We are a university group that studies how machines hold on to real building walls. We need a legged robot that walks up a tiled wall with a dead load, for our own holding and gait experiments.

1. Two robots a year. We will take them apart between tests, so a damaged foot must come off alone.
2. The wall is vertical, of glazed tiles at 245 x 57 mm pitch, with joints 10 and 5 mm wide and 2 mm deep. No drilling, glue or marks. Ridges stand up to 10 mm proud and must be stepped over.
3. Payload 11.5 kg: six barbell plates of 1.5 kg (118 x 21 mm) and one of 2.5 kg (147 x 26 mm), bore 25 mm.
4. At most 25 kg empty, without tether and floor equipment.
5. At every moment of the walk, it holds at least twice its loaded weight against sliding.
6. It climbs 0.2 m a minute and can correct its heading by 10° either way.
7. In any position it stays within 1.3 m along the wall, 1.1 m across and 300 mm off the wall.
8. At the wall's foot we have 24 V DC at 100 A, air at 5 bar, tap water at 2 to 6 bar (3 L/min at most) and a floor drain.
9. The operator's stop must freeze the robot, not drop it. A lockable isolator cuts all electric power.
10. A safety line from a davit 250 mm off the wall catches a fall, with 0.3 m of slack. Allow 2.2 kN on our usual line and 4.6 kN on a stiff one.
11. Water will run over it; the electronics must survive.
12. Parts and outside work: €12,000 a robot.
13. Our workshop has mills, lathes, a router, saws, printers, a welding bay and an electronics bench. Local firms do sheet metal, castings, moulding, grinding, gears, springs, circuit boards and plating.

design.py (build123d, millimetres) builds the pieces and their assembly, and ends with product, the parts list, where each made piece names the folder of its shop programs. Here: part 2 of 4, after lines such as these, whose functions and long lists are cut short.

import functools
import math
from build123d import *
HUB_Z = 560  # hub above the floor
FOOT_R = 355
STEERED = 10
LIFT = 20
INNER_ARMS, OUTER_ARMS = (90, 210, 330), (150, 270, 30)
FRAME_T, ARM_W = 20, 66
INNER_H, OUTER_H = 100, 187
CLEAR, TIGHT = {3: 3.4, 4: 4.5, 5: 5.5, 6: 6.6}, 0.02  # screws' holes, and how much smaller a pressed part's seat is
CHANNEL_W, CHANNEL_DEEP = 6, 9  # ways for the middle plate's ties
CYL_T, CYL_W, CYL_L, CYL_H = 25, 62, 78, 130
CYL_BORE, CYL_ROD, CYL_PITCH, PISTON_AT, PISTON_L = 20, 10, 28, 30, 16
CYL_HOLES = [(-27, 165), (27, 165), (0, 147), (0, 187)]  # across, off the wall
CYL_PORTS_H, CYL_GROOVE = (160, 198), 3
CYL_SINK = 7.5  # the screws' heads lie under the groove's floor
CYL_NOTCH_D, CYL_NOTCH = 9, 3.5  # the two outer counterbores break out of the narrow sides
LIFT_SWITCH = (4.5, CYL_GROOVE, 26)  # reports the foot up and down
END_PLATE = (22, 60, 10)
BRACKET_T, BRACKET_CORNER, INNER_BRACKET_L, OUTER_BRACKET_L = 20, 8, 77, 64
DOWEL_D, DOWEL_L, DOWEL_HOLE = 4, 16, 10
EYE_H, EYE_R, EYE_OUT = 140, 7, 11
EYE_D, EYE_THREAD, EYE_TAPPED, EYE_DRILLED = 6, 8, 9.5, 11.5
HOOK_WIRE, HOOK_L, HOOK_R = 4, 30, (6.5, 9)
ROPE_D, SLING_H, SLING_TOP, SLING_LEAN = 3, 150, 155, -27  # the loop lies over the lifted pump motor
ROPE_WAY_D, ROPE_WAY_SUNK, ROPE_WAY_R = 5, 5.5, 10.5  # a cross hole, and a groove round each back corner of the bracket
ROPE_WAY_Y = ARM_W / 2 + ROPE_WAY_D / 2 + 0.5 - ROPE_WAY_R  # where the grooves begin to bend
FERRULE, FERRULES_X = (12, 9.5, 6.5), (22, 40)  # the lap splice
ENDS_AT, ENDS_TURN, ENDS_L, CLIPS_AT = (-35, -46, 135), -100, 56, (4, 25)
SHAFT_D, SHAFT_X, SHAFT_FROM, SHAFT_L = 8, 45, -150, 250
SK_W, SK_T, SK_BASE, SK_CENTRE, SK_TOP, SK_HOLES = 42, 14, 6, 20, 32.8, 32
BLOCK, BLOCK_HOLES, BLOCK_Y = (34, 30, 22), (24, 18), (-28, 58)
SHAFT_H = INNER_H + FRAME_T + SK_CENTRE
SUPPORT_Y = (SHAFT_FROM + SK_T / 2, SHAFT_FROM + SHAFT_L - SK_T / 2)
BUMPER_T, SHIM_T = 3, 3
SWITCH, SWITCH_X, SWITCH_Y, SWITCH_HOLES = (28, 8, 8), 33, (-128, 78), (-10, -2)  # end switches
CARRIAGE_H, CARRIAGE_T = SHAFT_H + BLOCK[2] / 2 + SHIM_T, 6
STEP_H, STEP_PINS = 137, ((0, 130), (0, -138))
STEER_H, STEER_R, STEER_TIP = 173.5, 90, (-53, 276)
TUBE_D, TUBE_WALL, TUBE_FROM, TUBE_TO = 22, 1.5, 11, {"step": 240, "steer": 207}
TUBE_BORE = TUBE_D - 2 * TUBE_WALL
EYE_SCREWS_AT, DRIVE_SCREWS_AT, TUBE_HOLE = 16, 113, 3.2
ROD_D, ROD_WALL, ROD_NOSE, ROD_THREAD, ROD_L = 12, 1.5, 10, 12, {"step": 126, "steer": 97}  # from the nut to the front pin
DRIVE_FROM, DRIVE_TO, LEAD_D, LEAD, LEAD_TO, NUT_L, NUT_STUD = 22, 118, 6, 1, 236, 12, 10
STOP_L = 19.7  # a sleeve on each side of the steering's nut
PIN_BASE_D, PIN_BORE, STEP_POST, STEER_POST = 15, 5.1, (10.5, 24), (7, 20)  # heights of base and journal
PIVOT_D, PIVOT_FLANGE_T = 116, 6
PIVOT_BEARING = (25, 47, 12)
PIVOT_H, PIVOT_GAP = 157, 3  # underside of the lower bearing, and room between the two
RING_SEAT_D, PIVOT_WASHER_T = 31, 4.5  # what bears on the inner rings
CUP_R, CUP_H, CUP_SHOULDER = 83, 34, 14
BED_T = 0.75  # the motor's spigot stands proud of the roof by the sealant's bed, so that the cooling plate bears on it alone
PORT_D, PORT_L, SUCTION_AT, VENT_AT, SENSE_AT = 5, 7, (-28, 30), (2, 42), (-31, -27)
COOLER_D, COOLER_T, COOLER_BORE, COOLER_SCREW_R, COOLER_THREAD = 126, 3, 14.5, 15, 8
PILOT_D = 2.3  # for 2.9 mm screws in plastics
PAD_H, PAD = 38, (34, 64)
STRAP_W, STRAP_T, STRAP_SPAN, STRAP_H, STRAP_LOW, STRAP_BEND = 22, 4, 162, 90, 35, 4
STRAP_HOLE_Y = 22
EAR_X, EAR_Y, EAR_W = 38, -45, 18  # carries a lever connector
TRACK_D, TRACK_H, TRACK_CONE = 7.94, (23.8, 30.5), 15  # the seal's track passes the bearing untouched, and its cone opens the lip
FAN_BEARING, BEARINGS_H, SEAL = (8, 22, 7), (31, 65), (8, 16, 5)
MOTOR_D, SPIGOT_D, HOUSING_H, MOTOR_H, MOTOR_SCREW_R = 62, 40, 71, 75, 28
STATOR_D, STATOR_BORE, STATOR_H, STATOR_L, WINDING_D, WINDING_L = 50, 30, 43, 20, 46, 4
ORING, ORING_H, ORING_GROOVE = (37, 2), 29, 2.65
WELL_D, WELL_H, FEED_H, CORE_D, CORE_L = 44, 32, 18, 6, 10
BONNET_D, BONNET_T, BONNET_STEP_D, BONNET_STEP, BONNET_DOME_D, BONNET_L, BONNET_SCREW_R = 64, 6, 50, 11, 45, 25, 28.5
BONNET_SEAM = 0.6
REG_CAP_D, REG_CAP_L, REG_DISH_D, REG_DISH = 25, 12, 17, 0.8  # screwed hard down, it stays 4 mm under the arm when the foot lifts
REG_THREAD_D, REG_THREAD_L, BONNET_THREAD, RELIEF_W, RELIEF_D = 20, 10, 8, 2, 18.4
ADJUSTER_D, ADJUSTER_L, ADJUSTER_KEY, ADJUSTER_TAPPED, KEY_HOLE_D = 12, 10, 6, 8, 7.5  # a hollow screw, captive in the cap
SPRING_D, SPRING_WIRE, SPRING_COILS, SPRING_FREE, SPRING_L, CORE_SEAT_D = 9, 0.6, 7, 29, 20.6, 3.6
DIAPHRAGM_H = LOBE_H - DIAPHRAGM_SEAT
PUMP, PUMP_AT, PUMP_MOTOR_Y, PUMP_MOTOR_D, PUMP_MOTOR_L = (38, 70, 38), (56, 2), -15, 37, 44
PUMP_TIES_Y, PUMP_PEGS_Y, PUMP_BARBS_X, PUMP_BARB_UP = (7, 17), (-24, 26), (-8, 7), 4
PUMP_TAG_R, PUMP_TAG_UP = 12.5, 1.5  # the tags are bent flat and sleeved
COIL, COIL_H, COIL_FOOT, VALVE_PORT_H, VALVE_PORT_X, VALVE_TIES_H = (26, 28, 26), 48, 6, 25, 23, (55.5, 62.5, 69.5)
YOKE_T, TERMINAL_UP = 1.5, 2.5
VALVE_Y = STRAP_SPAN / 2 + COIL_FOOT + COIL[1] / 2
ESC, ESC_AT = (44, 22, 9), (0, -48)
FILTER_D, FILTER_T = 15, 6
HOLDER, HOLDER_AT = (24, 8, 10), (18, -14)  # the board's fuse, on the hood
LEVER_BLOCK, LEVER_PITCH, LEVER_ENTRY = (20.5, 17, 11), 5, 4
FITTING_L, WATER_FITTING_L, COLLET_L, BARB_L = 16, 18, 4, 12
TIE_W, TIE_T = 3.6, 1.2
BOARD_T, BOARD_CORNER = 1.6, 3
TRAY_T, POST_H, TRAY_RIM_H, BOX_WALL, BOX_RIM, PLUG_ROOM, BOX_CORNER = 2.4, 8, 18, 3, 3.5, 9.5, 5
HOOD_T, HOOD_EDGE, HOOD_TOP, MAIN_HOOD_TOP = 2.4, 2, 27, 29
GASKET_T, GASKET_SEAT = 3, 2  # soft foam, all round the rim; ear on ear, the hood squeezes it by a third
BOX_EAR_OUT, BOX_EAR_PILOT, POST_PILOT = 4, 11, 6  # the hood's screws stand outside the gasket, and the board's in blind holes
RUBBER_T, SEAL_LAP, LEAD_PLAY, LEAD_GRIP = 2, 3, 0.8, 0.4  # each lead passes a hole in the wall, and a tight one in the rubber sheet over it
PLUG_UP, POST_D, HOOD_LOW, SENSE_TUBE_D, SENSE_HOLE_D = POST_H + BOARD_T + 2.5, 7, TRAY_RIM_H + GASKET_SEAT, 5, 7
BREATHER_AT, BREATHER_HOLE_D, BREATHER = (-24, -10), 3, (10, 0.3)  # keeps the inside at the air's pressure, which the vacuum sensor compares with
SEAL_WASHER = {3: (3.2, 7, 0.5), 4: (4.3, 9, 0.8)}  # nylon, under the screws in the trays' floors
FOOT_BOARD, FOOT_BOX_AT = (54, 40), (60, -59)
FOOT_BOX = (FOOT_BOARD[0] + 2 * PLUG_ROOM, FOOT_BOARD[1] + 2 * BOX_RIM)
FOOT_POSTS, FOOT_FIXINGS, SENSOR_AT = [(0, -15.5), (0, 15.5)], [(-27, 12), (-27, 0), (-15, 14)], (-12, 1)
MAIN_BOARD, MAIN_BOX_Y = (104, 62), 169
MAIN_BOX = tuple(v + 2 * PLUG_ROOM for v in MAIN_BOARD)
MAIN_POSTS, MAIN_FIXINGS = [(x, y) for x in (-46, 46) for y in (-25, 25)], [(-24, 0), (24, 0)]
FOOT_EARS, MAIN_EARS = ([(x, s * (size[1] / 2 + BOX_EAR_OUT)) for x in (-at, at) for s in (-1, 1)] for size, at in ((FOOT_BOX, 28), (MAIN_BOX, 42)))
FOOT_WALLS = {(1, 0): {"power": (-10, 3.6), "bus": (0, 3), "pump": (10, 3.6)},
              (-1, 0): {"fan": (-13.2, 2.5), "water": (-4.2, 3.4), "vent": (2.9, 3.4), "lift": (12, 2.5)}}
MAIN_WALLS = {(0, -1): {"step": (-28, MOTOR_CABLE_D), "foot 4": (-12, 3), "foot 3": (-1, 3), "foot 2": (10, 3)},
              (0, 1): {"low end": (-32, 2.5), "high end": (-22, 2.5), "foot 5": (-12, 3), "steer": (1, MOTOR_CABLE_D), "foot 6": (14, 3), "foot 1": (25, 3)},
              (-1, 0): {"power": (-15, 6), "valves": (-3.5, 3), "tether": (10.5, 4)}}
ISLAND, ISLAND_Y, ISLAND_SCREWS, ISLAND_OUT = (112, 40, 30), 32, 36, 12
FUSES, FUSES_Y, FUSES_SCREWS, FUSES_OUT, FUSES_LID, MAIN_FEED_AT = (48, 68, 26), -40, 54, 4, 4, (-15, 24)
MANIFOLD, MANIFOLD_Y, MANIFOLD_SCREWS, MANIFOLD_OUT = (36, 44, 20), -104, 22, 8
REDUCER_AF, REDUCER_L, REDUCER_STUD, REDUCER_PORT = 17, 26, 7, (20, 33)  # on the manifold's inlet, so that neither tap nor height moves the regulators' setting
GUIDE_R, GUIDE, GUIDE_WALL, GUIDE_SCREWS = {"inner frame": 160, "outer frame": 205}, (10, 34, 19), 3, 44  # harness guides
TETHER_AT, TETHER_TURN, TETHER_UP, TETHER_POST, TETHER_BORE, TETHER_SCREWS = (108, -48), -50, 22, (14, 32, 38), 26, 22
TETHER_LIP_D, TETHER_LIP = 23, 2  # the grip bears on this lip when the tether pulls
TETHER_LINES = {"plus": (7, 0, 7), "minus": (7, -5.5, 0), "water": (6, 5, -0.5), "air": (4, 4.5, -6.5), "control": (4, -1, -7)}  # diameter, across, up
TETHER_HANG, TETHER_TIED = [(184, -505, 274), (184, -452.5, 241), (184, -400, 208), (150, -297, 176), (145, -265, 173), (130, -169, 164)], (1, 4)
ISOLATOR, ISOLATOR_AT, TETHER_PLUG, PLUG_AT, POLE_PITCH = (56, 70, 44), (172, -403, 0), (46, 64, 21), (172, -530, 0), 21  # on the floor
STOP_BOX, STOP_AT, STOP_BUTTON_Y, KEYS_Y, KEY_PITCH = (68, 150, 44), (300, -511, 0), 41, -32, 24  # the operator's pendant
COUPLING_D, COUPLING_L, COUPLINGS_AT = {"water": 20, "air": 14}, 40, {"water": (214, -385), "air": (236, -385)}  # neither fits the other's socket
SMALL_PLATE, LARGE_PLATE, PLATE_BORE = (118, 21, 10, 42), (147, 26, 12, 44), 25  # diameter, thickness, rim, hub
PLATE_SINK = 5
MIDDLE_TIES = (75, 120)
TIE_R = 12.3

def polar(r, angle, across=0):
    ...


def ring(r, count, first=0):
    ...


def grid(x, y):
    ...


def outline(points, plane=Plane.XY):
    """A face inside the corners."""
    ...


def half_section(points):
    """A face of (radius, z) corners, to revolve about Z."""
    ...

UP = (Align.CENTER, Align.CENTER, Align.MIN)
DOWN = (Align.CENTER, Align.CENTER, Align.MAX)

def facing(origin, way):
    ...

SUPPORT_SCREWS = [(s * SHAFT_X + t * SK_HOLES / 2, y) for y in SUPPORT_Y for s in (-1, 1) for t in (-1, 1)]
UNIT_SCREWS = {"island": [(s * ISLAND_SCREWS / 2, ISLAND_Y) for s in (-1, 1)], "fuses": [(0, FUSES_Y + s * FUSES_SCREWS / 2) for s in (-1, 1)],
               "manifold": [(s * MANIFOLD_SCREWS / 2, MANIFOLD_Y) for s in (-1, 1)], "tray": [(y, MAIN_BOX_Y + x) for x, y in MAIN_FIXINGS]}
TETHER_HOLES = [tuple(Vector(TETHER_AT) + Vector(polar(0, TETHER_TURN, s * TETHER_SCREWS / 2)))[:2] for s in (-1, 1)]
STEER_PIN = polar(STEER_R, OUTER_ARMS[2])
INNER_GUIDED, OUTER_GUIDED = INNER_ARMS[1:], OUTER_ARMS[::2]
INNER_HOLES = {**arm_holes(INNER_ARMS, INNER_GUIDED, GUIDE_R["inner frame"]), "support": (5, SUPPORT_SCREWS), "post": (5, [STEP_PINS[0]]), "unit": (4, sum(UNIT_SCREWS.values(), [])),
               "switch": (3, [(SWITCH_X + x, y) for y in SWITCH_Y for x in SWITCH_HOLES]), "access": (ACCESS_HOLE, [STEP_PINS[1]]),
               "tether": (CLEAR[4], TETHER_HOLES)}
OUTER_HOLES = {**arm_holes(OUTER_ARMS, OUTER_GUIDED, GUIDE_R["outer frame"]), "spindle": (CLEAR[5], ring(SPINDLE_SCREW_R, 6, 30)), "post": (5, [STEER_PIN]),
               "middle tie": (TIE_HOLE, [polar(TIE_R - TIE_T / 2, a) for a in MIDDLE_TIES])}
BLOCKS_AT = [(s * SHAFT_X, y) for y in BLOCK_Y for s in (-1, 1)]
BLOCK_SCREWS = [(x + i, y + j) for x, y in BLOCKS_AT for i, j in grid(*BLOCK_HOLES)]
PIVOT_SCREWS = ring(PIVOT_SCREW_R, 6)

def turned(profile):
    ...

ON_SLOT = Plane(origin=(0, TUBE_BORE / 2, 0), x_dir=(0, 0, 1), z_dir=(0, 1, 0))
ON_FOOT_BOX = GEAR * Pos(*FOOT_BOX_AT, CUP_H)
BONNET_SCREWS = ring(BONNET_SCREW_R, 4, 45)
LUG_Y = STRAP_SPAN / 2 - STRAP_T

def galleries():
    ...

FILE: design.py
def bonnet_profile():
    tapped = BONNET_L - BONNET_THREAD
    return ([(BONNET_D / 2, 0, 0.3), (BONNET_D / 2, BONNET_T, -1), (BONNET_STEP_D / 2, BONNET_T), (BONNET_STEP_D / 2, BONNET_STEP, -2), (BONNET_DOME_D / 2, BONNET_STEP),
             (BONNET_DOME_D / 2 - 1, BONNET_L - 3, -8), (REG_CAP_D / 2 - 1, BONNET_L)],
            [(WELL_D / 2, 0, 0.5), (WELL_D / 2, BONNET_STEP - 3), (BONNET_DOME_D / 2 - 4, BONNET_STEP - 3), (BONNET_DOME_D / 2 - 4, tapped), (REG_THREAD_D / 2, tapped), (REG_THREAD_D / 2, BONNET_L)])


def make_bonnet():
    with BuildPart() as part:
        revolve(turned(bonnet_profile()), Axis.Z)
        root, low = BONNET_D / 2 - BONNET_SEAM, (BONNET_T - BONNET_SEAM) / 2
        revolve(half_section([(root, low), (BONNET_D, low), (BONNET_D, low + BONNET_SEAM), (root, low + BONNET_SEAM)]), Axis.Z, mode=Mode.SUBTRACT)
        with Locations(*BONNET_SCREWS):
            Hole(CLEAR[3] / 2)
    return part.part


def regulator_cap_profile():
    """z = 0 seats on the bonnet. Outside M20 x 1, inside M12 x 1; the key's hole also vents the diaphragm."""
    thread, core, roof, dish = REG_THREAD_D / 2, (ADJUSTER_D - 1) / 2, ADJUSTER_TAPPED + 1.5, REG_CAP_L - REG_DISH
    return ([(thread, -REG_THREAD_L, 0.7), (thread, 0), (REG_CAP_D / 2, 0, 0.4), (REG_CAP_D / 2, REG_CAP_L, -2)],
            [(ADJUSTER_D / 2, -REG_THREAD_L), (ADJUSTER_D / 2, ADJUSTER_TAPPED), (core, ADJUSTER_TAPPED), (core, roof), (KEY_HOLE_D / 2, roof), (KEY_HOLE_D / 2, dish),
             (REG_DISH_D / 2, dish), (REG_DISH_D / 2, REG_CAP_L)])


def make_regulator_cap():
    with BuildPart() as part:
        revolve(turned(regulator_cap_profile()), Axis.Z)
        revolve(half_section([(RELIEF_D / 2, -RELIEF_W), (REG_CAP_D, -RELIEF_W), (REG_CAP_D, 0), (RELIEF_D / 2, 0)]), Axis.Z, mode=Mode.SUBTRACT)
    return part.part


def make_regulator_spring():
    with BuildPart() as part:
        Cylinder(SPRING_D / 2, SPRING_L, align=UP)
        Hole(SPRING_D / 2 - SPRING_WIRE)
    return part.part


# ---------------------------------------------------------------- Boards and their boxes: z = 0 is the tray's underside
def board(size, posts):
    with BuildPart() as part:
        with BuildSketch():
            RectangleRounded(*size, BOARD_CORNER)
            with Locations(*posts):
                Circle(3.2 / 2, mode=Mode.SUBTRACT)
        extrude(amount=BOARD_T)
    return part.part


def on_wall(size, side):
    """On the outside of a box's or a board's edge: x runs along it, y up and z out."""
    return Plane(origin=(side[0] * size[0] / 2, side[1] * size[1] / 2, 0), x_dir=(-side[1], side[0], 0), z_dir=(*side, 0))


def wall_leads(walls, side):
    """Each lead's x on that wall, and its size."""
    return {name: (at * (side[0] - side[1]), d) for name, (at, d) in walls[side].items()}


def box_lugs(ears):
    with BuildSketch() as sketch:
        for x, y in ears:
            SlotCenterPoint((x, y - math.copysign(BOX_EAR_OUT / 2, y)), (x, y), POST_D)
    return sketch.sketch


def box_room(size):
    with BuildSketch() as sketch:
        RectangleRounded(*(v - 2 * BOX_WALL for v in size), BOX_CORNER - BOX_WALL)
    return sketch.sketch


def tray(size, ears, walls, posts, fixings, fixing_d, rests):
    """A tub with an unbroken rim. Each lead is threaded through its hole before its contacts are clicked into the plug."""
    lugs, room = box_lugs(ears), box_room(size)
    with BuildPart() as part:
        with BuildSketch():
            RectangleRounded(*size, BOX_CORNER)
            add(lugs)
        extrude(amount=TRAY_RIM_H)
        extrude(Pos(0, 0, TRAY_T) * room, TRAY_RIM_H, mode=Mode.SUBTRACT)
        with Locations(*ears):
            Cylinder(POST_D / 2, HOOD_LOW, align=UP)
        with Locations(*posts):
            Cylinder(POST_D / 2, POST_H, align=UP)
        with Locations(*rests):
            Cylinder(1.5, POST_H, align=UP)
        with Locations(*((x, y, HOOD_LOW) for x, y in ears)):
            Hole(PILOT_D / 2, BOX_EAR_PILOT)
        with Locations(*((x, y, POST_H) for x, y in posts)):
            Hole(PILOT_D / 2, POST_PILOT)
        with Locations(*fixings):
            Hole(fixing_d / 2)
        for side in walls:
            for x, d in wall_leads(walls, side).values():
                with Locations(on_wall(size, side)), Locations((x, PLUG_UP)):
                    Hole((d + LEAD_PLAY) / 2, BOX_WALL + 1)
    return part.part


def gasket(size):
    room = box_room(size)
    with BuildPart() as part:
        with BuildSketch():
            RectangleRounded(*size, BOX_CORNER)
            add(room, mode=Mode.SUBTRACT)
        extrude(amount=GASKET_T)
    return part.part


def lead_seal(walls, side):
    leads = wall_leads(walls, side).values()
    start, end = min(x - d / 2 for x, d in leads), max(x + d / 2 for x, d in leads)
    with BuildPart() as part:
        with BuildSketch():
            with Locations(((start + end) / 2, PLUG_UP)):
                RectangleRounded(end - start + 2 * SEAL_LAP, 2 * (TRAY_RIM_H - PLUG_UP), 1)
            for x, d in leads:
                with Locations((x, PLUG_UP)):
                    Circle((d - LEAD_GRIP) / 2, mode=Mode.SUBTRACT)
        extrude(amount=RUBBER_T)
    return part.part


def hood(size, ears, top, holes=()):
    lugs, room, high = box_lugs(ears), box_room(size), top - HOOD_LOW
    with BuildPart() as part:
        with BuildSketch(Plane.XY.offset(HOOD_LOW)):
            RectangleRounded(*size, BOX_CORNER)
        extrude(amount=high)
        chamfer(part.edges().group_by(Axis.Z)[-1], HOOD_EDGE)
        extrude(Pos(0, 0, HOOD_LOW) * lugs, high)
        extrude(Pos(0, 0, HOOD_LOW) * room, high - HOOD_T, mode=Mode.SUBTRACT)
        with Locations(*ears):
            Hole(CLEAR[3] / 2)
        for x, y, d in ((*BREATHER_AT, BREATHER_HOLE_D), *holes):
            with Locations((x, y)):
                Hole(d / 2)
    return part.part


def make_foot_board():
    return board(FOOT_BOARD, FOOT_POSTS)


def make_foot_tray():
    return tray(FOOT_BOX, FOOT_EARS, FOOT_WALLS, FOOT_POSTS, FOOT_FIXINGS, CLEAR[3], grid(FOOT_BOARD[0] - 5, FOOT_BOARD[1] - 4))


def make_foot_gasket():
    return gasket(FOOT_BOX)


def make_foot_hood():
    return hood(FOOT_BOX, FOOT_EARS, HOOD_TOP, [(*SENSOR_AT, SENSE_HOLE_D)])


def make_foot_outer_seal():
    return lead_seal(FOOT_WALLS, (1, 0))


def make_foot_inner_seal():
    return lead_seal(FOOT_WALLS, (-1, 0))


def make_main_board():
    return board(MAIN_BOARD, MAIN_POSTS)


def make_main_tray():
    return tray(MAIN_BOX, MAIN_EARS, MAIN_WALLS, MAIN_POSTS, MAIN_FIXINGS, CLEAR[4], [(0, s * 12) for s in (-1, 1)])


def make_main_gasket():
    return gasket(MAIN_BOX)


def make_main_hood():
    return hood(MAIN_BOX, MAIN_EARS, MAIN_HOOD_TOP)


def make_main_left_seal():
    return lead_seal(MAIN_WALLS, (0, -1))


def make_main_right_seal():
    return lead_seal(MAIN_WALLS, (0, 1))


def make_main_end_seal():
    return lead_seal(MAIN_WALLS, (-1, 0))


def make_harness_guide():
    long, wide, high = GUIDE
    with BuildPart() as part:
        extrude(outline([(-wide / 2, 0), (wide / 2, 0), (wide / 2, high, -6), (-wide / 2, high, -6)], Plane.YZ), long / 2, both=True)
        Box(long, GUIDE_SCREWS + long, GUIDE_WALL, align=UP)
        inner, room = wide / 2 - GUIDE_WALL, high - GUIDE_WALL
        extrude(outline([(-inner, 0), (inner, 0), (inner, room, -3), (-inner, room, -3)], Plane.YZ), long, both=True, mode=Mode.SUBTRACT)
        with Locations(*((0, s * GUIDE_SCREWS / 2) for s in (-1, 1))):
            Hole(CLEAR[4] / 2)
    return part.part


def make_tether_post():
    long, wide, high = TETHER_POST
    with BuildPart() as part:
        extrude(outline([(-wide / 2, 0), (wide / 2, 0), (wide / 2, high, -14), (-wide / 2, high, -14)], Plane.YZ), long / 2, both=True)
        with Locations(facing((-long / 2, 0, TETHER_UP), (-1, 0, 0))):
            CounterBoreHole(TETHER_LIP_D / 2, TETHER_BORE / 2, long - TETHER_LIP)
        with Locations(*((0, s * TETHER_SCREWS / 2) for s in (-1, 1))):
            Cylinder(5 / 2, 9, align=UP, mode=Mode.SUBTRACT)
    return part.part


# ---------------------------------------------------------------- Standard parts
def revolved(*points):
    with BuildPart() as part:
        revolve(half_section(points), Axis.Z)
    return part.part


def sleeve(bore, outer, length, z=0):
    return revolved((bore / 2, z), (outer / 2, z), (outer / 2, z + length), (bore / 2, z + length))


def socket_screw(points, key, top, deep):
    with BuildPart() as part:
        revolve(half_section(points), Axis.Z)
        with BuildSketch(Plane.XY.offset(top)):
            RegularPolygon(key / 2, 6, major_radius=False)
        extrude(amount=-deep, mode=Mode.SUBTRACT)
    return part.part


def shank(d, length):
    return [(0, -length), (d / 2, -length, 0.12 * d)]


def cap_screw(d, length):
    head, key = {3: (5.5, 2.5), 4: (7, 3), 5: (8.5, 4)}[d]
    return socket_screw([*shank(d, length), (d / 2, 0), (head / 2, 0), (head / 2, d, d / 10), (0, d)], key, d, 0.55 * d)


def button_screw(d, length):
    head, key = {3: (5.7, 2), 4: (7.6, 2.5), 5: (9.5, 3)}[d]
    high = 0.55 * d
    return socket_screw([*shank(d, length), (d / 2, 0), (head / 2, 0), (head / 2, 0.15 * high), (0.38 * head, high, -0.3 * d), (0, high)], key, high, 0.6 * high)


def sunk_screw(d, length):
    head, key = 2.24 * d, {3: 2, 4: 2.5, 6: 4}[d]
    return socket_screw([*shank(d, length), (d / 2, (d - head) / 2), (head / 2, 0), (0, 0)], key, 0, 0.44 * d)


def tapping_screw(length):
    with BuildPart() as part:
        revolve(half_section([(0, -length), (0.3, -length), (1.45, 2.3 - length), (1.45, 0), (2.75, 0), (2.75, 2.4, -1), (0, 2.4)]), Axis.Z)
        with Locations((0, 0, 2.4)), PolarLocations(0, 2, angular_range=180):
            Box(3, 0.7, 1.3, align=DOWN, mode=Mode.SUBTRACT)
    return part.part


def dowel():
    return revolved((0, 0), (DOWEL_D / 2, 0, 0.4), (DOWEL_D / 2, DOWEL_L, 0.4), (0, DOWEL_L))


def inner_ring(size):
    bore, outer, width = size
    return sleeve(bore, bore + 0.32 * (outer - bore), width)


def outer_ring(size):
    bore, outer, width = size
    shield, land = (bore + 0.32 * (outer - bore)) / 2 + 0.25, outer / 2 - 0.15 * (outer - bore)
    return revolved((shield, 0.3), (land, 0.3), (land, 0), (outer / 2, 0, 0.3), (outer / 2, width, 0.3), (land, width), (land, width - 0.3), (shield, width - 0.3))


def o_ring():
    with BuildPart() as part:
        Torus(sum(ORING) / 2, ORING[1] / 2)
    return part.part


def lip_seal():
    """Open toward the motor, so that the outside air presses the lip on the shaft."""
    (bore, outer, width), lip = SEAL, TRACK_D / 2 - 0.02
    return revolved((outer / 2, width), (outer / 2, 0), (bore / 2 + 0.6, 0), (lip, width - 1.5), (lip, width - 1), (bore / 2 + 1.2, width - 1), (bore / 2 + 1.6, 1.2), (outer / 2 - 1.2, 1.2), (outer / 2 - 1.2, width))


def grommet(bore, outer, length):
    """A plug-in sleeve, a little larger than its hole; its head stands on z = 0."""
    return revolved((bore / 2, -length), (outer / 2 + 0.12, -length, 0.2), (outer / 2 + 0.12, 0), (outer / 2 + 1, 0), (outer / 2 + 1, 1.5, -0.6), (bore / 2, 1.5))


def stator():
    out, coil, bore = STATOR_D / 2 - 0.02, WINDING_D / 2, STATOR_BORE / 2
    return revolved((bore, 0), (bore + 1, 0), (bore + 1, -WINDING_L, -2), (coil, -WINDING_L, -2), (coil, 0), (out, 0), (out, STATOR_L), (coil, STATOR_L), (coil, STATOR_L + WINDING_L, -0.5),
                    (bore + 1, STATOR_L + WINDING_L, -2), (bore + 1, STATOR_L), (bore, STATOR_L))


def cylinder_body():
    with BuildPart() as part:
        with BuildSketch():
            RectangleRounded(CYL_T, CYL_W, 1)
            with Locations((CYL_T / 2, 0)):  # sensor groove
                Rectangle(2 * CYL_GROOVE, CYL_GROOVE, mode=Mode.SUBTRACT)
            with Locations((-5, CYL_W / 2)):
                Rectangle(1.5, 3, mode=Mode.SUBTRACT)
        extrude(amount=CYL_L)
        with Locations(*((0, s * CYL_PITCH / 2) for s in (-1, 1))):
            Cylinder(CYL_ROD / 2 + 0.03, PISTON_AT, align=UP, mode=Mode.SUBTRACT)
            with Locations((0, 0, PISTON_AT)):
                Cylinder(CYL_BORE / 2, PISTON_L + LIFT, align=UP, mode=Mode.SUBTRACT)
            with Locations((0, 0, CYL_L)):
                CounterBoreHole(CYL_BORE / 2 - 1, CYL_BORE / 2 + 1, 3, 4.5)
        with Locations(*(facing((CYL_T / 2, y, h - CYL_H), (1, 0, 0)) for y, h in CYL_HOLES)):
            CounterBoreHole(CLEAR[4] / 2, 3.7, CYL_SINK)
        with Locations(*(facing((s * CYL_T / 2, y, h - CYL_H), (s, 0, 0)) for y, h in CYL_HOLES[:2] for s in (-1, 1))):
            Hole(CYL_NOTCH_D / 2, CYL_NOTCH)
        with Locations(*(facing((0, -CYL_W / 2, h - CYL_H), (0, -1, 0)) for h in CYL_PORTS_H)):
            Hole(5 / 2, 5)
    return part.part


def cylinder_switch():
    """x = 0 lies on the groove's floor."""
    with BuildPart() as part:
        Box(*LIFT_SWITCH, align=(Align.MIN, Align.CENTER, Align.MIN))
        with Locations(facing((LIFT_SWITCH[0], 0, LIFT_SWITCH[2] / 2), (1, 0, 0))):  # its clamp screw
            Hole(1, 0.5)
    return part.part


def cylinder_rods():
    """z = 0 is the end plate's face."""
    piston = CYL_H + PISTON_AT - STRAP_H
    with BuildPart() as part:
        Box(*END_PLATE, align=UP)
        with Locations(*((0, s * CYL_PITCH / 2) for s in (-1, 1))):
            Cylinder(CYL_ROD / 2, piston, align=UP)
            with Locations((0, 0, piston)):
                Cylinder(CYL_BORE / 2 - 0.03, PISTON_L, align=UP)
        with Locations((0, 0, END_PLATE[2])):  # bumper
            Cylinder(4, CYL_H - STRAP_H - LIFT - END_PLATE[2] - 1, align=UP)
        with Locations(*((0, s * STRAP_HOLE_Y) for s in (-1, 1))):
            Cylinder(5 / 2, END_PLATE[2], align=UP, mode=Mode.SUBTRACT)
    return part.part


def push_fitting(tube, length):
    """M5 push-in fitting without its collet; z = 0 bears on the port."""
    with BuildPart() as part:
        revolve(half_section([(0, -4), (2.5, -4), (2.5, 0), (tube / 2 + 2.5, 0), (tube / 2 + 2.5, length - COLLET_L, 0.5), (0, length - COLLET_L)]), Axis.Z)
        with BuildSketch():
            RegularPolygon(tube / 2 + 3, 6, major_radius=False)
        extrude(amount=5)
        Hole(1.25)
    return part.part


def collet(tube, length):
    return revolved((tube / 2, length - COLLET_L), (tube / 2 + 1.5, length - COLLET_L), (tube / 2 + 1.5, length - 2.5), (tube / 2 + 3, length - 2.5), (tube / 2 + 3, length, 0.5), (tube / 2, length))


def hose_barb():
    return revolved((1.25, -PORT_L), (PORT_D / 2, -PORT_L), (PORT_D / 2, 0), (4, 0), (4, 3), (2, 3), (2, BARB_L - 4), (2.6, BARB_L - 4), (1.8, BARB_L), (1.25, BARB_L))


def sense_filter():
    """Its membrane passes air and holds water back."""
    r, top = FILTER_D / 2, FILTER_T + BARB_L
    return revolved((1.25, -PORT_L), (PORT_D / 2, -PORT_L), (PORT_D / 2, 0), (r, 0, 1), (r, FILTER_T, 1), (2, FILTER_T), (2, top - 4), (2.6, top - 4), (1.8, top), (1.25, top))


def vent_valve():
    return revolved((1, -PORT_L), (PORT_D / 2, -PORT_L), (PORT_D / 2, 0), (6, 0), (6, 5), (7.5, 5), (7.5, 24, 1), (0, 24), (0, 2), (1, 2))


def valve_core():
    """The diaphragm holds its pin down, open against the supply, until the reservoir's pressure lifts it."""
    pin, bore, seat = DIAPHRAGM_H - WELL_H, CORE_D / 2 - 0.7, CORE_SEAT_D / 2
    with BuildPart() as part:
        revolve(half_section([(bore, -CORE_L), (CORE_D / 2, -CORE_L, 0.3), (CORE_D / 2, 0), (4, 0), (4, 1.5), (seat, 1.5), (seat, 0), (bore, 0)]), Axis.Z)
        revolve(half_section([(0, 0), (0.5, 0), (0.5, pin - 1), (2, pin - 1), (2, pin), (0, pin)]), Axis.Z)
        Box(CORE_D, 0.8, 1.5, align=UP)
    return part.part


def adjuster():
    with BuildPart() as part:
        revolve(half_section([(0, 0), (ADJUSTER_D / 2, 0, 0.6), (ADJUSTER_D / 2, ADJUSTER_L, 0.6), (0, ADJUSTER_L)]), Axis.Z)
        with BuildSketch():
            RegularPolygon(ADJUSTER_KEY / 2, 6, major_radius=False)
        extrude(amount=ADJUSTER_L, mode=Mode.SUBTRACT)
    return part.part


def sealant_bed():
    """Spread on the roof, clear of the galleries."""
    ways = galleries()
    with BuildPart() as part:
        with BuildSketch():
            Circle(COOLER_D / 2)
            Circle(SPIGOT_D / 2, mode=Mode.SUBTRACT)
            add(ways, mode=Mode.SUBTRACT)
        extrude(amount=BED_T)
    return part.part


def pump_body():
    wide, long, high = PUMP
    with BuildPart() as part:
        with BuildSketch():
            RectangleRounded(wide, long, 3)
        extrude(amount=high)
        for y in (long / 2 - 5, long / 2 - 12):  # seams of the head and the valve plate
            with Locations((0, y, high / 2)):
                Box(wide + 1, 0.6, high + 1, mode=Mode.SUBTRACT)
                Box(wide - 1, 0.6, high - 1)
        with Locations(*((x, long / 2 - 9, high) for x in PUMP_BARBS_X)):
            Cylinder(4, 2 * PUMP_BARB_UP, align=UP)
            with Locations(facing((0, 0, PUMP_BARB_UP), (0, 1, 0))):
                Cylinder(2.5, 9, align=UP)
        with Locations(*(facing((x, long / 2, high / 2 + z), (0, 1, 0)) for x, z in grid(wide - 10, high - 10))):
            Cylinder(2.7, 1.6, align=UP)
        with Locations(*((0, y) for y in PUMP_PEGS_Y)):
            Cylinder(2.15, 5, align=UP, mode=Mode.SUBTRACT)
    return part.part


def pump_motor():
    r, top = PUMP_MOTOR_D / 2, PUMP_MOTOR_L
    with BuildPart() as part:
        revolve(half_section([(0, 0), (r, 0), (r, top, -1.5), (r - 2.5, top), (r - 2.5, top - 1), (6.5, top - 1), (6.5, top + 3, -1), (1.6, top + 3), (1.6, top + 4), (0, top + 4)]), Axis.Z)
        with Locations((0, 0, top - 1)):
            with PolarLocations(PUMP_TAG_R, 2, 90):  # solder tags
                Box(5, 3, PUMP_TAG_UP + 2, align=UP)
            with PolarLocations(11.5, 4, 45):  # vents
                Hole(1.75, 2)
        with Locations((0, 0, top - 14)), PolarLocations(r, 2):  # cooling slots
            Box(3, 13, 3, mode=Mode.SUBTRACT)
    return part.part


def water_valve():
    with BuildPart() as part:
        with Locations((0, 0, VALVE_PORT_H - 9)):
            Box(24, 22, 22, align=UP)
            Cylinder(7, COIL_H - VALVE_PORT_H + 9, align=UP)
            with Locations(*((s * 9, 7) for s in (-1, 1))):  # mounting studs
                Cylinder(3, 7, align=DOWN)
        with Locations(facing((0, 0, VALVE_PORT_H), (1, 0, 0))):
            Cylinder(7.5, 2 * VALVE_PORT_X - 6)
            Cylinder(6, 2 * VALVE_PORT_X)
    return part.part


def valve_coil():
    with BuildPart() as part:
        with BuildSketch():
            RectangleRounded(*COIL[:2], 2)
            with Locations((0, COIL[1] / 2)):
                Rectangle(COIL[0], 2 * YOKE_T, mode=Mode.SUBTRACT)
        extrude(amount=COIL[2])
        with Locations((0, -(COIL[1] + COIL_FOOT) / 2)):  # the yoke's foot
            Box(STRAP_W - 2, COIL_FOOT, COIL[2], align=UP)
        with Locations((-COIL[0] / 2, 0, TERMINAL_UP)):  # terminal block
            Box(6, 12, 2 * TERMINAL_UP)
    return part.part


def valve_yoke():
    """The bare steel back of the coil's frame."""
    with BuildPart() as part:
        with Locations((0, (COIL[1] - YOKE_T) / 2)):
            Box(COIL[0] - 2, YOKE_T, COIL[2], align=UP)
    return part.part


def speed_controller():
    with BuildPart() as part:
        Box(*ESC, align=UP)
        fillet(part.edges().filter_by(Axis.X), 2.5)
    return part.part


def fuse_holder():
    with BuildPart() as part:
        Box(*HOLDER, align=UP)
        fillet(part.edges().filter_by(Axis.X).group_by(Axis.Z)[-1], 2)
    return part.part


def lever_block():
    with BuildPart() as part:
        Box(*LEVER_BLOCK, align=UP)
        chamfer(part.edges().filter_by(Axis.Y).group_by(Axis.Z)[-1].sort_by(Axis.X)[0], 2)
    return part.part

def levers():
    with BuildPart() as part:
        with Locations((1, 0, LEVER_BLOCK[2])):
            with GridLocations(0, LEVER_PITCH, 1, 3):
                Box(18, 4.2, 3.5, align=UP)
            Box(16, 14, 1, align=UP)
    return part.part


def shaft_support():
    with BuildPart() as part:
        Box(SK_W, SK_T, SK_BASE, align=UP)
        Box(18, SK_T, SK_TOP, align=UP)
        with Locations(facing((0, 0, SK_CENTRE), (0, 1, 0))):
            Hole(SHAFT_D / 2)
        with Locations((0, 0, SK_CENTRE)):
            Box(1.2, SK_T, SK_TOP, align=UP, mode=Mode.SUBTRACT)
        with Locations(facing((0, 0, SK_TOP - 4.5), (-1, 0, 0))):  # its clamp screw
            Cylinder(2, 18)
            with Locations((0, 0, 9)):
                Cylinder(3.5, 2, align=UP)
        with Locations(*((s * SK_HOLES / 2, 0) for s in (-1, 1))):
            Hole(CLEAR[5] / 2)
    return part.part


def linear_block():
    """z = 0 is the shaft's axis."""
    wide, long, high = BLOCK
    half = [(wide / 2, high / 2), (wide / 2, -7), (9, -7), (7, -high / 2)]
    with BuildPart() as part:
        extrude(outline([*half, *((-x, z) for x, z in reversed(half))], Plane.XZ), long / 2, both=True)
        with Locations(Plane.XZ):
            Hole(SHAFT_D / 2 + 0.02)
        with Locations(*((x, y, high / 2) for x, y in grid(*BLOCK_HOLES))):
            Hole(4 / 2, 10)
    return part.part


def end_switch():
    with BuildPart() as part:
        Box(*SWITCH, align=UP)
        with Locations(*((x, 0, SWITCH[2]) for x in SWITCH_HOLES)):
            CounterBoreHole(CLEAR[3] / 2, 3, 3)
    return part.part


def screw_drive():
    """Encoder 10, motor 50, gearbox and thrust bearings 36 long."""
    with BuildPart() as part:
        r = TUBE_BORE / 2 - 0.1
        revolve(half_section([(0, DRIVE_FROM), (r, DRIVE_FROM, 0.5), (r, DRIVE_TO, 0.5), (LEAD_D / 2 + 0.03, DRIVE_TO), (LEAD_D / 2 + 0.03, DRIVE_TO - 12), (0, DRIVE_TO - 12)]), Axis.Z)
        with Locations(*(facing((0, s * r, DRIVE_SCREWS_AT), (0, s, 0)) for s in (-1, 1))):
            Hole(3 / 2, 5.5)
    return part.part


def lead_screw():
    return revolved((0, DRIVE_TO - 12), (LEAD_D / 2, DRIVE_TO - 12), (LEAD_D / 2, LEAD_TO, 0.8), (0, LEAD_TO))


def lead_nut():
    bore, r = LEAD_D / 2 + 0.05, TUBE_BORE / 2 - 0.15
    return revolved((bore, -NUT_L), (r, -NUT_L, 0.5), (r, 0, 0.5), (5, 0), (5, NUT_STUD, 0.5), (bore, NUT_STUD))


def rod_plug():
    r = ROD_D / 2 - ROD_WALL - 0.03
    return revolved((0, -5), (r, -5, 0.5), (r, 0), (ROD_D / 2, 0), (ROD_D / 2, 2, 1), (0, 2))


# The three units under the inner frame have z = 0 on the frame and z toward the wall
ISLAND_PORTS = [(y, z) for y in (-13, 0, 13) for z in (9, 21)]
FUSE_PORTS = [(y, z) for y in (-14, 0, 14) for z in (9, 18)]
WATER_PORTS = [(y, MANIFOLD[2] / 2) for y in (-14, 0, 14)]


def side_ports(half, ports):
    return [facing((s * half, y, z), (s, 0, 0)) for s in (-1, 1) for y, z in ports]


def valve_island():
    wide, long, high = ISLAND
    with BuildPart() as part:
        Box(*ISLAND, align=UP)
        with Locations(*((s * (wide / 2 - 15), 0, high) for s in (-1, 1))):  # the two valves
            Box(18, long, 8, align=UP)
        with Locations(*side_ports(wide / 2, ISLAND_PORTS), (0, 0, high)):
            Cylinder(5, ISLAND_OUT - COLLET_L, align=UP)
        with Locations(facing((0, -long / 2, high - 7), (0, -1, 0))):  # the regulator's thumbwheel
            Cylinder(6, 10, align=UP)
        with Locations(*((s * ISLAND_SCREWS / 2, 0, high) for s in (-1, 1))):
            CounterBoreHole(CLEAR[4] / 2, 4, high - 10)
    return part.part


def fuse_block():
    """A sealed box: the fuses and studs lie under its lid, and each wire has a gland."""
    wide, long, high = FUSES
    with BuildPart() as part:
        with BuildSketch():
            RectangleRounded(wide, long, 4)
        extrude(amount=high)
        with BuildSketch(Plane.XY.offset(high - FUSES_LID)):
            RectangleRounded(wide + 1, long + 1, 4.5)
        extrude(amount=FUSES_LID)
        with Locations(*side_ports(wide / 2, FUSE_PORTS)):
            Cylinder(3.5, FUSES_OUT, align=UP)
        with Locations((0, 0, high)):
            with GridLocations(0, 20, 1, 2):
                Cylinder(6, FUSES_OUT, align=UP)
            with Locations((-MAIN_FEED_AT[0], MAIN_FEED_AT[1])):
                Cylinder(5, FUSES_OUT, align=UP)
        with Locations(*((0, s * FUSES_SCREWS / 2, high) for s in (-1, 1))):
            CounterBoreHole(CLEAR[4] / 2, 4, high - 10)
    return part.part


def water_manifold():
    wide, long, high = MANIFOLD
    with BuildPart() as part:
        Box(*MANIFOLD, align=UP)
        with Locations(*side_ports(wide / 2, WATER_PORTS)):
            Cylinder(6, MANIFOLD_OUT, align=UP)
        with Locations((0, 0, high)):  # inlet, M10 x 1
            Cylinder(7, MANIFOLD_OUT, align=UP)
            Cylinder(10 / 2, MANIFOLD_OUT, align=UP, mode=Mode.SUBTRACT)
        with Locations(*((s * MANIFOLD_SCREWS / 2, 0, high) for s in (-1, 1))):
            CounterBoreHole(CLEAR[4] / 2, 4, high - 10)
    return part.part


def pressure_reducer():
    """z = 0 bears on the manifold; the inlet is a swivelling push-in elbow."""
    out, up = REDUCER_PORT
    with BuildPart() as part:
        revolve(half_section([(0, -REDUCER_STUD), (5, -REDUCER_STUD, 0.5), (5, 0), (6.5, 0), (6.5, up + 6.5, -3), (0, up + 6.5)]), Axis.Z)
        with BuildSketch():
            RegularPolygon(REDUCER_AF / 2, 6, major_radius=False)
        extrude(amount=REDUCER_L)
        with Locations(facing((0, 0, up), (-1, 0, 0))):
            Cylinder(5.5, out, align=UP)
    return part.part


def tether_insert():
    with BuildPart() as part:
        with BuildSketch(Plane.YZ.offset(-TETHER_POST[0] / 2)):
            Circle(TETHER_BORE / 2 + 0.35)
            for d, y, z in TETHER_LINES.values():
                with Locations((y, z)):
                    Circle(d / 2 - 0.2, mode=Mode.SUBTRACT)
        extrude(amount=TETHER_POST[0] - TETHER_LIP)
    return part.part


def barbell_plate(size):
    d, t, rim, hub = size
    half = [(PLATE_BORE / 2, 0, 1), (hub / 2 - 2, 0, -1), (hub / 2, PLATE_SINK, -1), (d / 2 - rim - 2, PLATE_SINK, -1), (d / 2 - rim, 0, -1), (d / 2, 0, -2.5)]
    return revolved(*half, *((r, t - z, c) for r, z, c in reversed(half)))


def cable_tie(loop, head, tail):
    """A tie drawn tight round a convex loop in XZ; its head stands at (x, z) and its tail runs on from there."""
    with BuildPart() as part:
        with BuildSketch(Plane.XZ):
            with BuildLine():
                Polyline(*loop, close=True)
            inside = make_face()
            offset(amount=TIE_T)
            add(inside, mode=Mode.SUBTRACT)
        extrude(amount=TIE_W / 2, both=True)
        with Locations((head[0] + 0.2, 0, head[1])):
            Box(4, TIE_W + 1.6, 5, align=(Align.MIN, Align.CENTER, Align.CENTER))
            Box(tail, TIE_W - 0.6, TIE_T, align=(Align.MIN, Align.CENTER, Align.CENTER))
    return part.part


def plate_tie():
    r, t, edge = SMALL_PLATE[0] / 2, SMALL_PLATE[1], (ARM_W / 2 + TIE_W / 4 + 0.1) / math.sin(math.pi / 3)
    return cable_tie([(TIE_R, -FRAME_T), (edge, -FRAME_T), (r, 0), (r, t), (TIE_R, t)], (r, t / 2), 20)


def middle_tie():
    r, t, low = LARGE_PLATE[0] / 2, LARGE_PLATE[1], CHANNEL_DEEP - FRAME_T
    return cable_tie([(TIE_R, low), (r, low), (r, t), (TIE_R, t)], (r, t / 3), 6)


def pump_tie():
    half, low = PUMP[0] / 2, CUP_H + 2 - PAD_H
    return cable_tie([(-half, low), (half, low), (half, PUMP[2]), (-half, PUMP[2])], (half, 12), 5)


def valve_tie():
    half = COIL[0] / 2
    return cable_tie([(LUG_Y, -STRAP_W / 2), (VALVE_Y - COIL[1] / 2, -half), (VALVE_Y + COIL[1] / 2, -half), (VALVE_Y + COIL[1] / 2, half), (VALVE_Y - COIL[1] / 2, half), (LUG_Y, STRAP_W / 2)],
                     (VALVE_Y + COIL[1] / 2, 8), 5)


def tether_tie():
    r = TETHER_LINES["plus"][0] / 2 + TETHER_LINES["plus"][2]
    return cable_tie(ring(r, 12, 90), (r, 0), 10)


def eye_bolt():
    with BuildPart() as part:
        revolve(half_section([*shank(EYE_D, EYE_THREAD), (EYE_D / 2, 0), (6.5, 0), (6.5, 2), (3, 3.5), (0, 3.5)]), Axis.Z)
        with Locations(Location((0, 0, EYE_OUT), (90, 0, 0))):
            Torus(EYE_R, HOOK_WIRE / 2)
    return part.part


def snap_hook():
    """It hangs toward -y from the centre of its small end."""
    small, large = HOOK_R
    lean = math.degrees(math.asin((large - small) / HOOK_L))
    top, low = polar(small, lean), Vector(0, -HOOK_L) + Vector(polar(large, lean))
    with BuildPart() as part:
        with BuildLine() as wire:
            ThreePointArc(top, (0, small), (-top[0], top[1]))
            Line((-top[0], top[1]), (-low.X, low.Y))
            ThreePointArc((-low.X, low.Y), (0, -HOOK_L - large), low)
            Line(low, top)
        with BuildSketch(Plane(origin=wire.line @ 0, z_dir=wire.line % 0)):
            Circle(HOOK_WIRE / 2)
        sweep(path=wire.line)
    return part.part


def rope_clip():
    """The rope's two ends lie along x, side by side in y."""
    bend = ROPE_D + 0.05
    with BuildPart() as part:
        with BuildLine(Plane.YZ) as bolt:
            Line((14, bend), (-ROPE_D / 2, bend))
            ThreePointArc((-ROPE_D / 2, bend), (-ROPE_D / 2 - bend, 0), (-ROPE_D / 2, -bend))
            Line((-ROPE_D / 2, -bend), (14, -bend))
        with BuildSketch(Plane(origin=bolt.line @ 0, z_dir=bolt.line % 0)):
            Circle(ROPE_D / 2)
        sweep(path=bolt.line)
        with Locations((0, ROPE_D, 0)):  # saddle
            Box(9, 5, 14, align=(Align.CENTER, Align.MIN, Align.CENTER))
        with BuildSketch(Plane.XZ.offset(-ROPE_D - 5)):  # nuts
            with GridLocations(0, 2 * bend, 1, 2):
                RegularPolygon(5.5 / 2, 6, major_radius=False)
        extrude(amount=-2.4)
    return part.part


def ferrule():
    """As pressed; the rope's two parts lie along x, side by side in y."""
    long, wide, high = FERRULE
    with BuildPart() as part:
        with BuildSketch(Plane.YZ):
            SlotOverall(wide, high)
            SlotOverall(2 * ROPE_D, ROPE_D, mode=Mode.SUBTRACT)
        extrude(amount=long / 2, both=True)
    return part.part


def stop_box():
    with BuildPart() as part:
        with BuildSketch():
            RectangleRounded(*STOP_BOX[:2], 6)
        extrude(amount=STOP_BOX[2])
    return part.part


def stop_button():
    return revolved((0, 0), (11, 0), (11, 10), (20, 10), (20, 20, -6), (0, 20))


def pendant_keys():
    """Up, down, left, right, grip and release."""
    with BuildPart() as part:
        with BuildSketch():
            RectangleRounded(2 * KEY_PITCH + 4, 3 * KEY_PITCH + 4, 4)
        extrude(amount=1)
        with GridLocations(KEY_PITCH, KEY_PITCH, 2, 3):
            Cylinder(8, 4, align=UP)
    return part.part


def isolator():
    with BuildPart() as part:
        with BuildSketch():
            RectangleRounded(*ISOLATOR[:2], 6)
        extrude(amount=ISOLATOR[2])
    return part.part


def isolator_knob():
    with BuildPart() as part:
        Cylinder(24, 5, align=UP)
        with BuildSketch():
            SlotOverall(46, 12, rotation=90)
        extrude(amount=22)
    return part.part


def tether_plug():
    wide, long, high = TETHER_PLUG
    with BuildPart() as part:
        with BuildSketch():
            RectangleRounded(wide, long, 2)
        extrude(amount=high)
        with Locations(*((s * POLE_PITCH / 2, -long / 2, high / 2) for s in (-1, 1))):  # the two poles
            Box(POLE_PITCH - 4, long / 2, high - 6, mode=Mode.SUBTRACT)
    return part.part


def hose_coupling():
    """The hose enters at z = 0."""
    r, neck = COUPLING_D["air"] / 2, COUPLING_L - 8
    return revolved((2, 0), (r, 0, 1), (r, COUPLING_L / 2, 1), (5, COUPLING_L / 2), (5, neck - 4), (3.8, neck - 3), (3.8, neck - 1), (5, neck), (5, COUPLING_L, 1), (2, COUPLING_L))


def water_coupling():
    """The 1/2" garden-hose nipple, 15.8 across; the hose enters at z = 0."""
    r, nose, neck = COUPLING_D["water"] / 2, 15.8 / 2, COUPLING_L - 12
    return revolved((3, 0), (r, 0, 1), (r, neck - 8, 1), (nose, neck - 8), (nose, neck - 5), (nose - 2, neck - 4), (nose - 2, neck - 1), (nose, neck), (nose, COUPLING_L, -2), (3, COUPLING_L))


# ---------------------------------------------------------------- Where everything stands
OUTER = Location((0, 0, HUB_Z), (90, 0, 0))  # the wall is y = 0; in these frames z is the height off it
INNER = OUTER * Rot(0, 0, -STEERED)
FLIP = Rot(0, 180, 0)
FEET = dict(enumerate((a for pair in zip(INNER_ARMS, OUTER_ARMS) for a in pair), 1))  # 1 is the top foot, then anticlockwise
CARRIER = {k: "inner frame" if a in INNER_ARMS else "outer frame" for k, a in FEET.items()}
ARM = {k: (INNER if a in INNER_ARMS else OUTER) * Rot(0, 0, a) for k, a in FEET.items()}
FRAME_H = {k: INNER_H if a in INNER_ARMS else OUTER_H for k, a in FEET.items()}
STATION = {k: ARM[k] * Pos(FOOT_R, 0, 0) for k in FEET}
FOOT = {k: STATION[k] * Pos(0, 0, LIFT * (a in OUTER_ARMS)) for k, a in FEET.items()}
GUIDED = [k for k, a in FEET.items() if a in INNER_GUIDED + OUTER_GUIDED]
DECK_H, CARRIAGE_TOP, OUTER_TOP = INNER_H + FRAME_T, CARRIAGE_H + CARRIAGE_T, OUTER_H + FRAME_T


def point(frame, *p):
    return (frame * Pos(*p)).position


def way(frame, *v):
    return point(frame, *v) - frame.position


def actuator_frame(rear, front, unit):
    """The tube's frame, and the rod's: run out to reach the front pin."""
    tube = Location(Plane(origin=rear, x_dir=way(OUTER, 0, 0, 1), z_dir=front - rear))
    return tube, tube * Pos(0, 0, (front - rear).length - ROD_L[unit])


STEP_TUBE, STEP_ROD = actuator_frame(*(point(INNER, *p, STEP_H) for p in STEP_PINS), "step")
STEER_TUBE, STEER_ROD = actuator_frame(point(OUTER, *STEER_PIN, STEER_H), point(INNER, *STEER_TIP, STEER_H), "steer")
ACTUATORS = {"step": (STEP_TUBE, STEP_ROD, "inner frame", "carriage"), "steer": (STEER_TUBE, STEER_ROD, "steer tube", "steer rod")}
TUBE_PIECE, ROD_PIECE = {"step": "Step tube", "steer": "Actuator tube"}, {"step": "Push rod", "steer": "Steer rod"}
ON_MAIN_BOX = INNER * Pos(0, MAIN_BOX_Y, INNER_H) * Rot(0, 0, 90) * Rot(180, 0, 0)
ON_TETHER_POST = INNER * Location((*TETHER_AT, DECK_H), TETHER_TURN)
ON_PLUS_BLOCK = Pos(EAR_X - LEVER_BLOCK[0] / 2, EAR_Y, STRAP_H)
ON_MINUS_BLOCK = ON_FOOT_BOX * Pos(15, 0, HOOD_TOP)
ON_HOLDER = ON_FOOT_BOX * Pos(*HOLDER_AT, HOOD_TOP)
FOOT_SEALS, MAIN_SEALS = dict(zip(("Foot outer seal", "Foot inner seal"), FOOT_WALLS)), dict(zip(("Main left seal", "Main right seal", "Main end seal"), MAIN_WALLS))
ON_EYE = STATION[1] * Location(Plane(origin=(-CYL_T / 2 - BRACKET_T / 2, ARM_W / 2, EYE_H), x_dir=(0, 0, 1), z_dir=(0, 1, 0)))
ON_ROPE_ENDS = STATION[1] * Location(ENDS_AT, ENDS_TURN)
ROPE_BEND = ROPE_WAY_R - (ROPE_WAY_D - ROPE_D) / 2  # on the groove's floor
SLING_Y = ROPE_WAY_Y + ROPE_BEND
ON_REDUCER = INNER * Pos(0, MANIFOLD_Y, INNER_H) * FLIP * Pos(0, 0, MANIFOLD[2] + MANIFOLD_OUT)

LAYOUT = {}  # piece: [(place, body, unit that it is built into)]


def put(piece, body, unit, *places):
    LAYOUT.setdefault(piece, []).extend((place, body, unit) for place in places)


def spots(frame, places, z, turn=Location()):
    return [frame * Pos(*p, z) * turn for p in places]


def lay_out_body():
    inner, outer = "inner frame", "outer frame"
    put("Inner frame", inner, "deck", INNER * Pos(0, 0, INNER_H))
    for piece, y, screws in (("Valve island", ISLAND_Y, "island"), ("Fuse block", FUSES_Y, "fuses"), ("Water manifold", MANIFOLD_Y, "manifold")):
        put(piece, inner, "deck", INNER * Pos(0, y, INNER_H) * FLIP)
        put("Unit screw", inner, "deck", *spots(INNER, UNIT_SCREWS[screws], INNER_H - 10, FLIP))
    put("Island collet", inner, "deck", *(INNER * Pos(0, ISLAND_Y, INNER_H) * FLIP * Location(p) for p in side_ports(ISLAND[0] / 2, ISLAND_PORTS)))
    put("Pressure reducer", inner, "deck", ON_REDUCER)
    put("Main tray", inner, "deck", ON_MAIN_BOX)
    put("Main tray washer", inner, "deck", *spots(ON_MAIN_BOX, MAIN_FIXINGS, TRAY_T))
    put("Guide screw", inner, "main box", *spots(ON_MAIN_BOX, MAIN_FIXINGS, TRAY_T + SEAL_WASHER[4][2]))
    put("Main board", inner, "deck", ON_MAIN_BOX * Pos(0, 0, POST_H))
    put("Board screw", inner, "main box", *spots(ON_MAIN_BOX, MAIN_POSTS, POST_H + BOARD_T))
    put("Main hood", inner, "deck", ON_MAIN_BOX)
    put("Breather", inner, "deck", ON_MAIN_BOX * Pos(*BREATHER_AT, MAIN_HOOD_TOP))
    put("Main gasket", inner, "deck", ON_MAIN_BOX * Pos(0, 0, TRAY_RIM_H))
    for piece, side in MAIN_SEALS.items():
        put(piece, inner, "deck", ON_MAIN_BOX * Location(on_wall(MAIN_BOX, side)))
    put("Hood screw", inner, "main box", *spots(ON_MAIN_BOX, MAIN_EARS, MAIN_HOOD_TOP))
    put("End switch", inner, "deck", *spots(INNER, [(SWITCH_X, y) for y in SWITCH_Y], DECK_H))
    put("Switch screw", inner, "deck", *spots(INNER, INNER_HOLES["switch"][1], DECK_H + SWITCH[2] - 3))
    put("Tether post", inner, "deck", ON_TETHER_POST)
    put("Tether grip", inner, "deck", ON_TETHER_POST * Pos(0, 0, TETHER_UP))
    put("Post insert", inner, "deck", *spots(INNER, TETHER_HOLES, DECK_H, FLIP))
    put("Post screw", inner, "deck", *spots(INNER, TETHER_HOLES, INNER_H, FLIP))
    for tied, ahead in ((point(OUTER, *p) for p in TETHER_HANG[i:i + 2]) for i in TETHER_TIED):
        put("Tether tie", inner, "deck", Location(Plane(origin=tied, x_dir=(ahead - tied).cross(way(OUTER, 0, 0, 1)), z_dir=ahead - tied)) * Rot(-90, 0, 0))
    put("Tether plug", inner, "floor", Pos(*PLUG_AT))
    put("Main isolator", inner, "floor", Pos(*ISOLATOR_AT))
    put("Isolator knob", inner, "floor", Pos(*ISOLATOR_AT) * Pos(0, 0, ISOLATOR[2]))
    for piece, kind in (("Hose coupling", "air"), ("Water coupling", "water")):
        put(piece, inner, "floor", Location(facing((*COUPLINGS_AT[kind], COUPLING_D[kind] / 2), (0, -1, 0))))
    put("Stop box", inner, "floor", Pos(*STOP_AT))
    put("Stop button", inner, "floor", Pos(*STOP_AT) * Pos(0, STOP_BUTTON_Y, STOP_BOX[2]))
    put("Pendant keys", inner, "floor", Pos(*STOP_AT) * Pos(0, KEYS_Y, STOP_BOX[2]))
    along = Rot(-90, 0, 0)
    for unit, x in (("left rail", -SHAFT_X), ("right rail", SHAFT_X)):
        put("Guide shaft", inner, unit, INNER * Pos(x, SHAFT_FROM, SHAFT_H) * along)
        put("Shaft support", inner, unit, *spots(INNER, [(x, y) for y in SUPPORT_Y], DECK_H, Rot(0, 0, 180 * (x > 0))))
        put("End bumper", inner, unit, *spots(INNER, [(x, SUPPORT_Y[0] + SK_T / 2), (x, SUPPORT_Y[1] - SK_T / 2 - BUMPER_T)], SHAFT_H, along))
        put("Linear block", "carriage", unit, *spots(INNER, [(x, y) for y in BLOCK_Y], SHAFT_H))
    put("Support screw", inner, "deck", *spots(INNER, SUPPORT_SCREWS, DECK_H + SK_BASE))
    put("Block shim", "carriage", "deck", *spots(INNER, BLOCKS_AT, CARRIAGE_H - SHIM_T))
    put("Carriage", "carriage", "deck", INNER * Pos(0, 0, CARRIAGE_H))
    put("Block screw", "carriage", "deck", *spots(INNER, BLOCK_SCREWS, CARRIAGE_TOP))
    for unit, (tube, rod, tube_body, rod_body) in ACTUATORS.items():
        for piece in (TUBE_PIECE[unit], "Actuator eye", "Screw drive"):
            put(piece, tube_body, unit, tube)
        for piece in ("Actuator collar", "Rod bush"):
            put(piece, tube_body, unit, tube * Pos(0, 0, TUBE_TO[unit]))
        put("Tube screw", tube_body, unit, *(tube * Location(facing((*polar(TUBE_D / 2, a), EYE_SCREWS_AT if a % 180 == 0 else DRIVE_SCREWS_AT), polar(1, a))) for a in range(0, 360, 90)))
        put("Tube grommet", tube_body, unit, tube * Location(ON_SLOT))
        put("Lead screw", f"{unit} screw", unit, tube)
        for piece in ("Lead nut", ROD_PIECE[unit]):
            put(piece, rod_body, unit, rod)
        put("Rod plug", rod_body, unit, rod * Pos(0, 0, ROD_L[unit] + ROD_NOSE))
    put("Stop sleeve", "steer tube", "steer in", STEER_TUBE * Pos(0, 0, DRIVE_TO))
    put("Stop sleeve", "steer tube", "steer out", STEER_TUBE * Pos(0, 0, TUBE_TO["steer"] - STOP_L))
    for post, (_, top), screw, body, unit, seat in (("Step post", STEP_POST, "Rear post screw", inner, "step rear", INNER * Pos(*STEP_PINS[0], DECK_H)),
                                                    ("Step post", STEP_POST, "Step rod screw", "carriage", "step front", INNER * Pos(*STEP_PINS[1], CARRIAGE_H) * FLIP),
                                                    ("Steer post", STEER_POST, "Steer post screw", outer, "steer rear", OUTER * Pos(*STEER_PIN, OUTER_H) * FLIP),
                                                    ("Steer post", STEER_POST, "Steer rod screw", "carriage", "steer front", INNER * Pos(*STEER_TIP, CARRIAGE_TOP))):
        put(post, body, unit, seat)
        put(screw, body, unit, seat * Pos(0, 0, top))
    put("Pivot housing", "carriage", "pivot", INNER * Pos(0, 0, PIVOT_H))
    put("Pivot screw", "carriage", "deck", *spots(INNER, PIVOT_SCREWS, CARRIAGE_TOP + PIVOT_FLANGE_T))
    for unit, z in (("pivot low", PIVOT_H), ("pivot high", PIVOT_H + PIVOT_BEARING[2] + PIVOT_GAP)):
        put("Pivot outer ring", "carriage", unit, INNER * Pos(0, 0, z))
        put("Pivot inner ring", outer, unit, OUTER * Pos(0, 0, z))
    put("Pivot spacer", outer, "pivot", OUTER * Pos(0, 0, PIVOT_H + PIVOT_BEARING[2]))
    put("Pivot spindle", outer, "pivot", OUTER * Pos(0, 0, PIVOT_H))
    put("Pivot washer", outer, "pivot", OUTER * Pos(0, 0, PIVOT_H) * FLIP)
    put("Pivot clamp screw", outer, "pivot", OUTER * Pos(0, 0, PIVOT_H - PIVOT_WASHER_T) * FLIP)
    put("Outer frame", outer, "top", OUTER * Pos(0, 0, OUTER_H))
    put("Spindle screw", outer, "top", *spots(OUTER, OUTER_HOLES["spindle"][1], OUTER_TOP))
    put("Large barbell plate", outer, "top", OUTER * Pos(0, 0, OUTER_TOP))
    put("Middle tie", outer, "top", *(OUTER * Location((0, 0, OUTER_TOP), a) for a in MIDDLE_TIES))
    put("Safety eye", inner, "deck", ON_EYE)
    outer_wire = ON_EYE * Pos(0, 0, EYE_OUT + EYE_R) * Rot(0, 90, 0)  # the hook hangs flat to the wall, under the path of the carriage's tip
    put("Snap hook", inner, "deck", outer_wire * Pos(0, HOOK_WIRE - HOOK_R[0] + 0.02, 0))
    put("Rope ferrule", inner, "deck", *spots(STATION[1], [(x, -SLING_Y - ROPE_D / 2) for x in FERRULES_X], SLING_H))
    put("Rope clip", inner, "deck", *(ON_ROPE_ENDS * Pos(x, 0, 0) for x in CLIPS_AT))
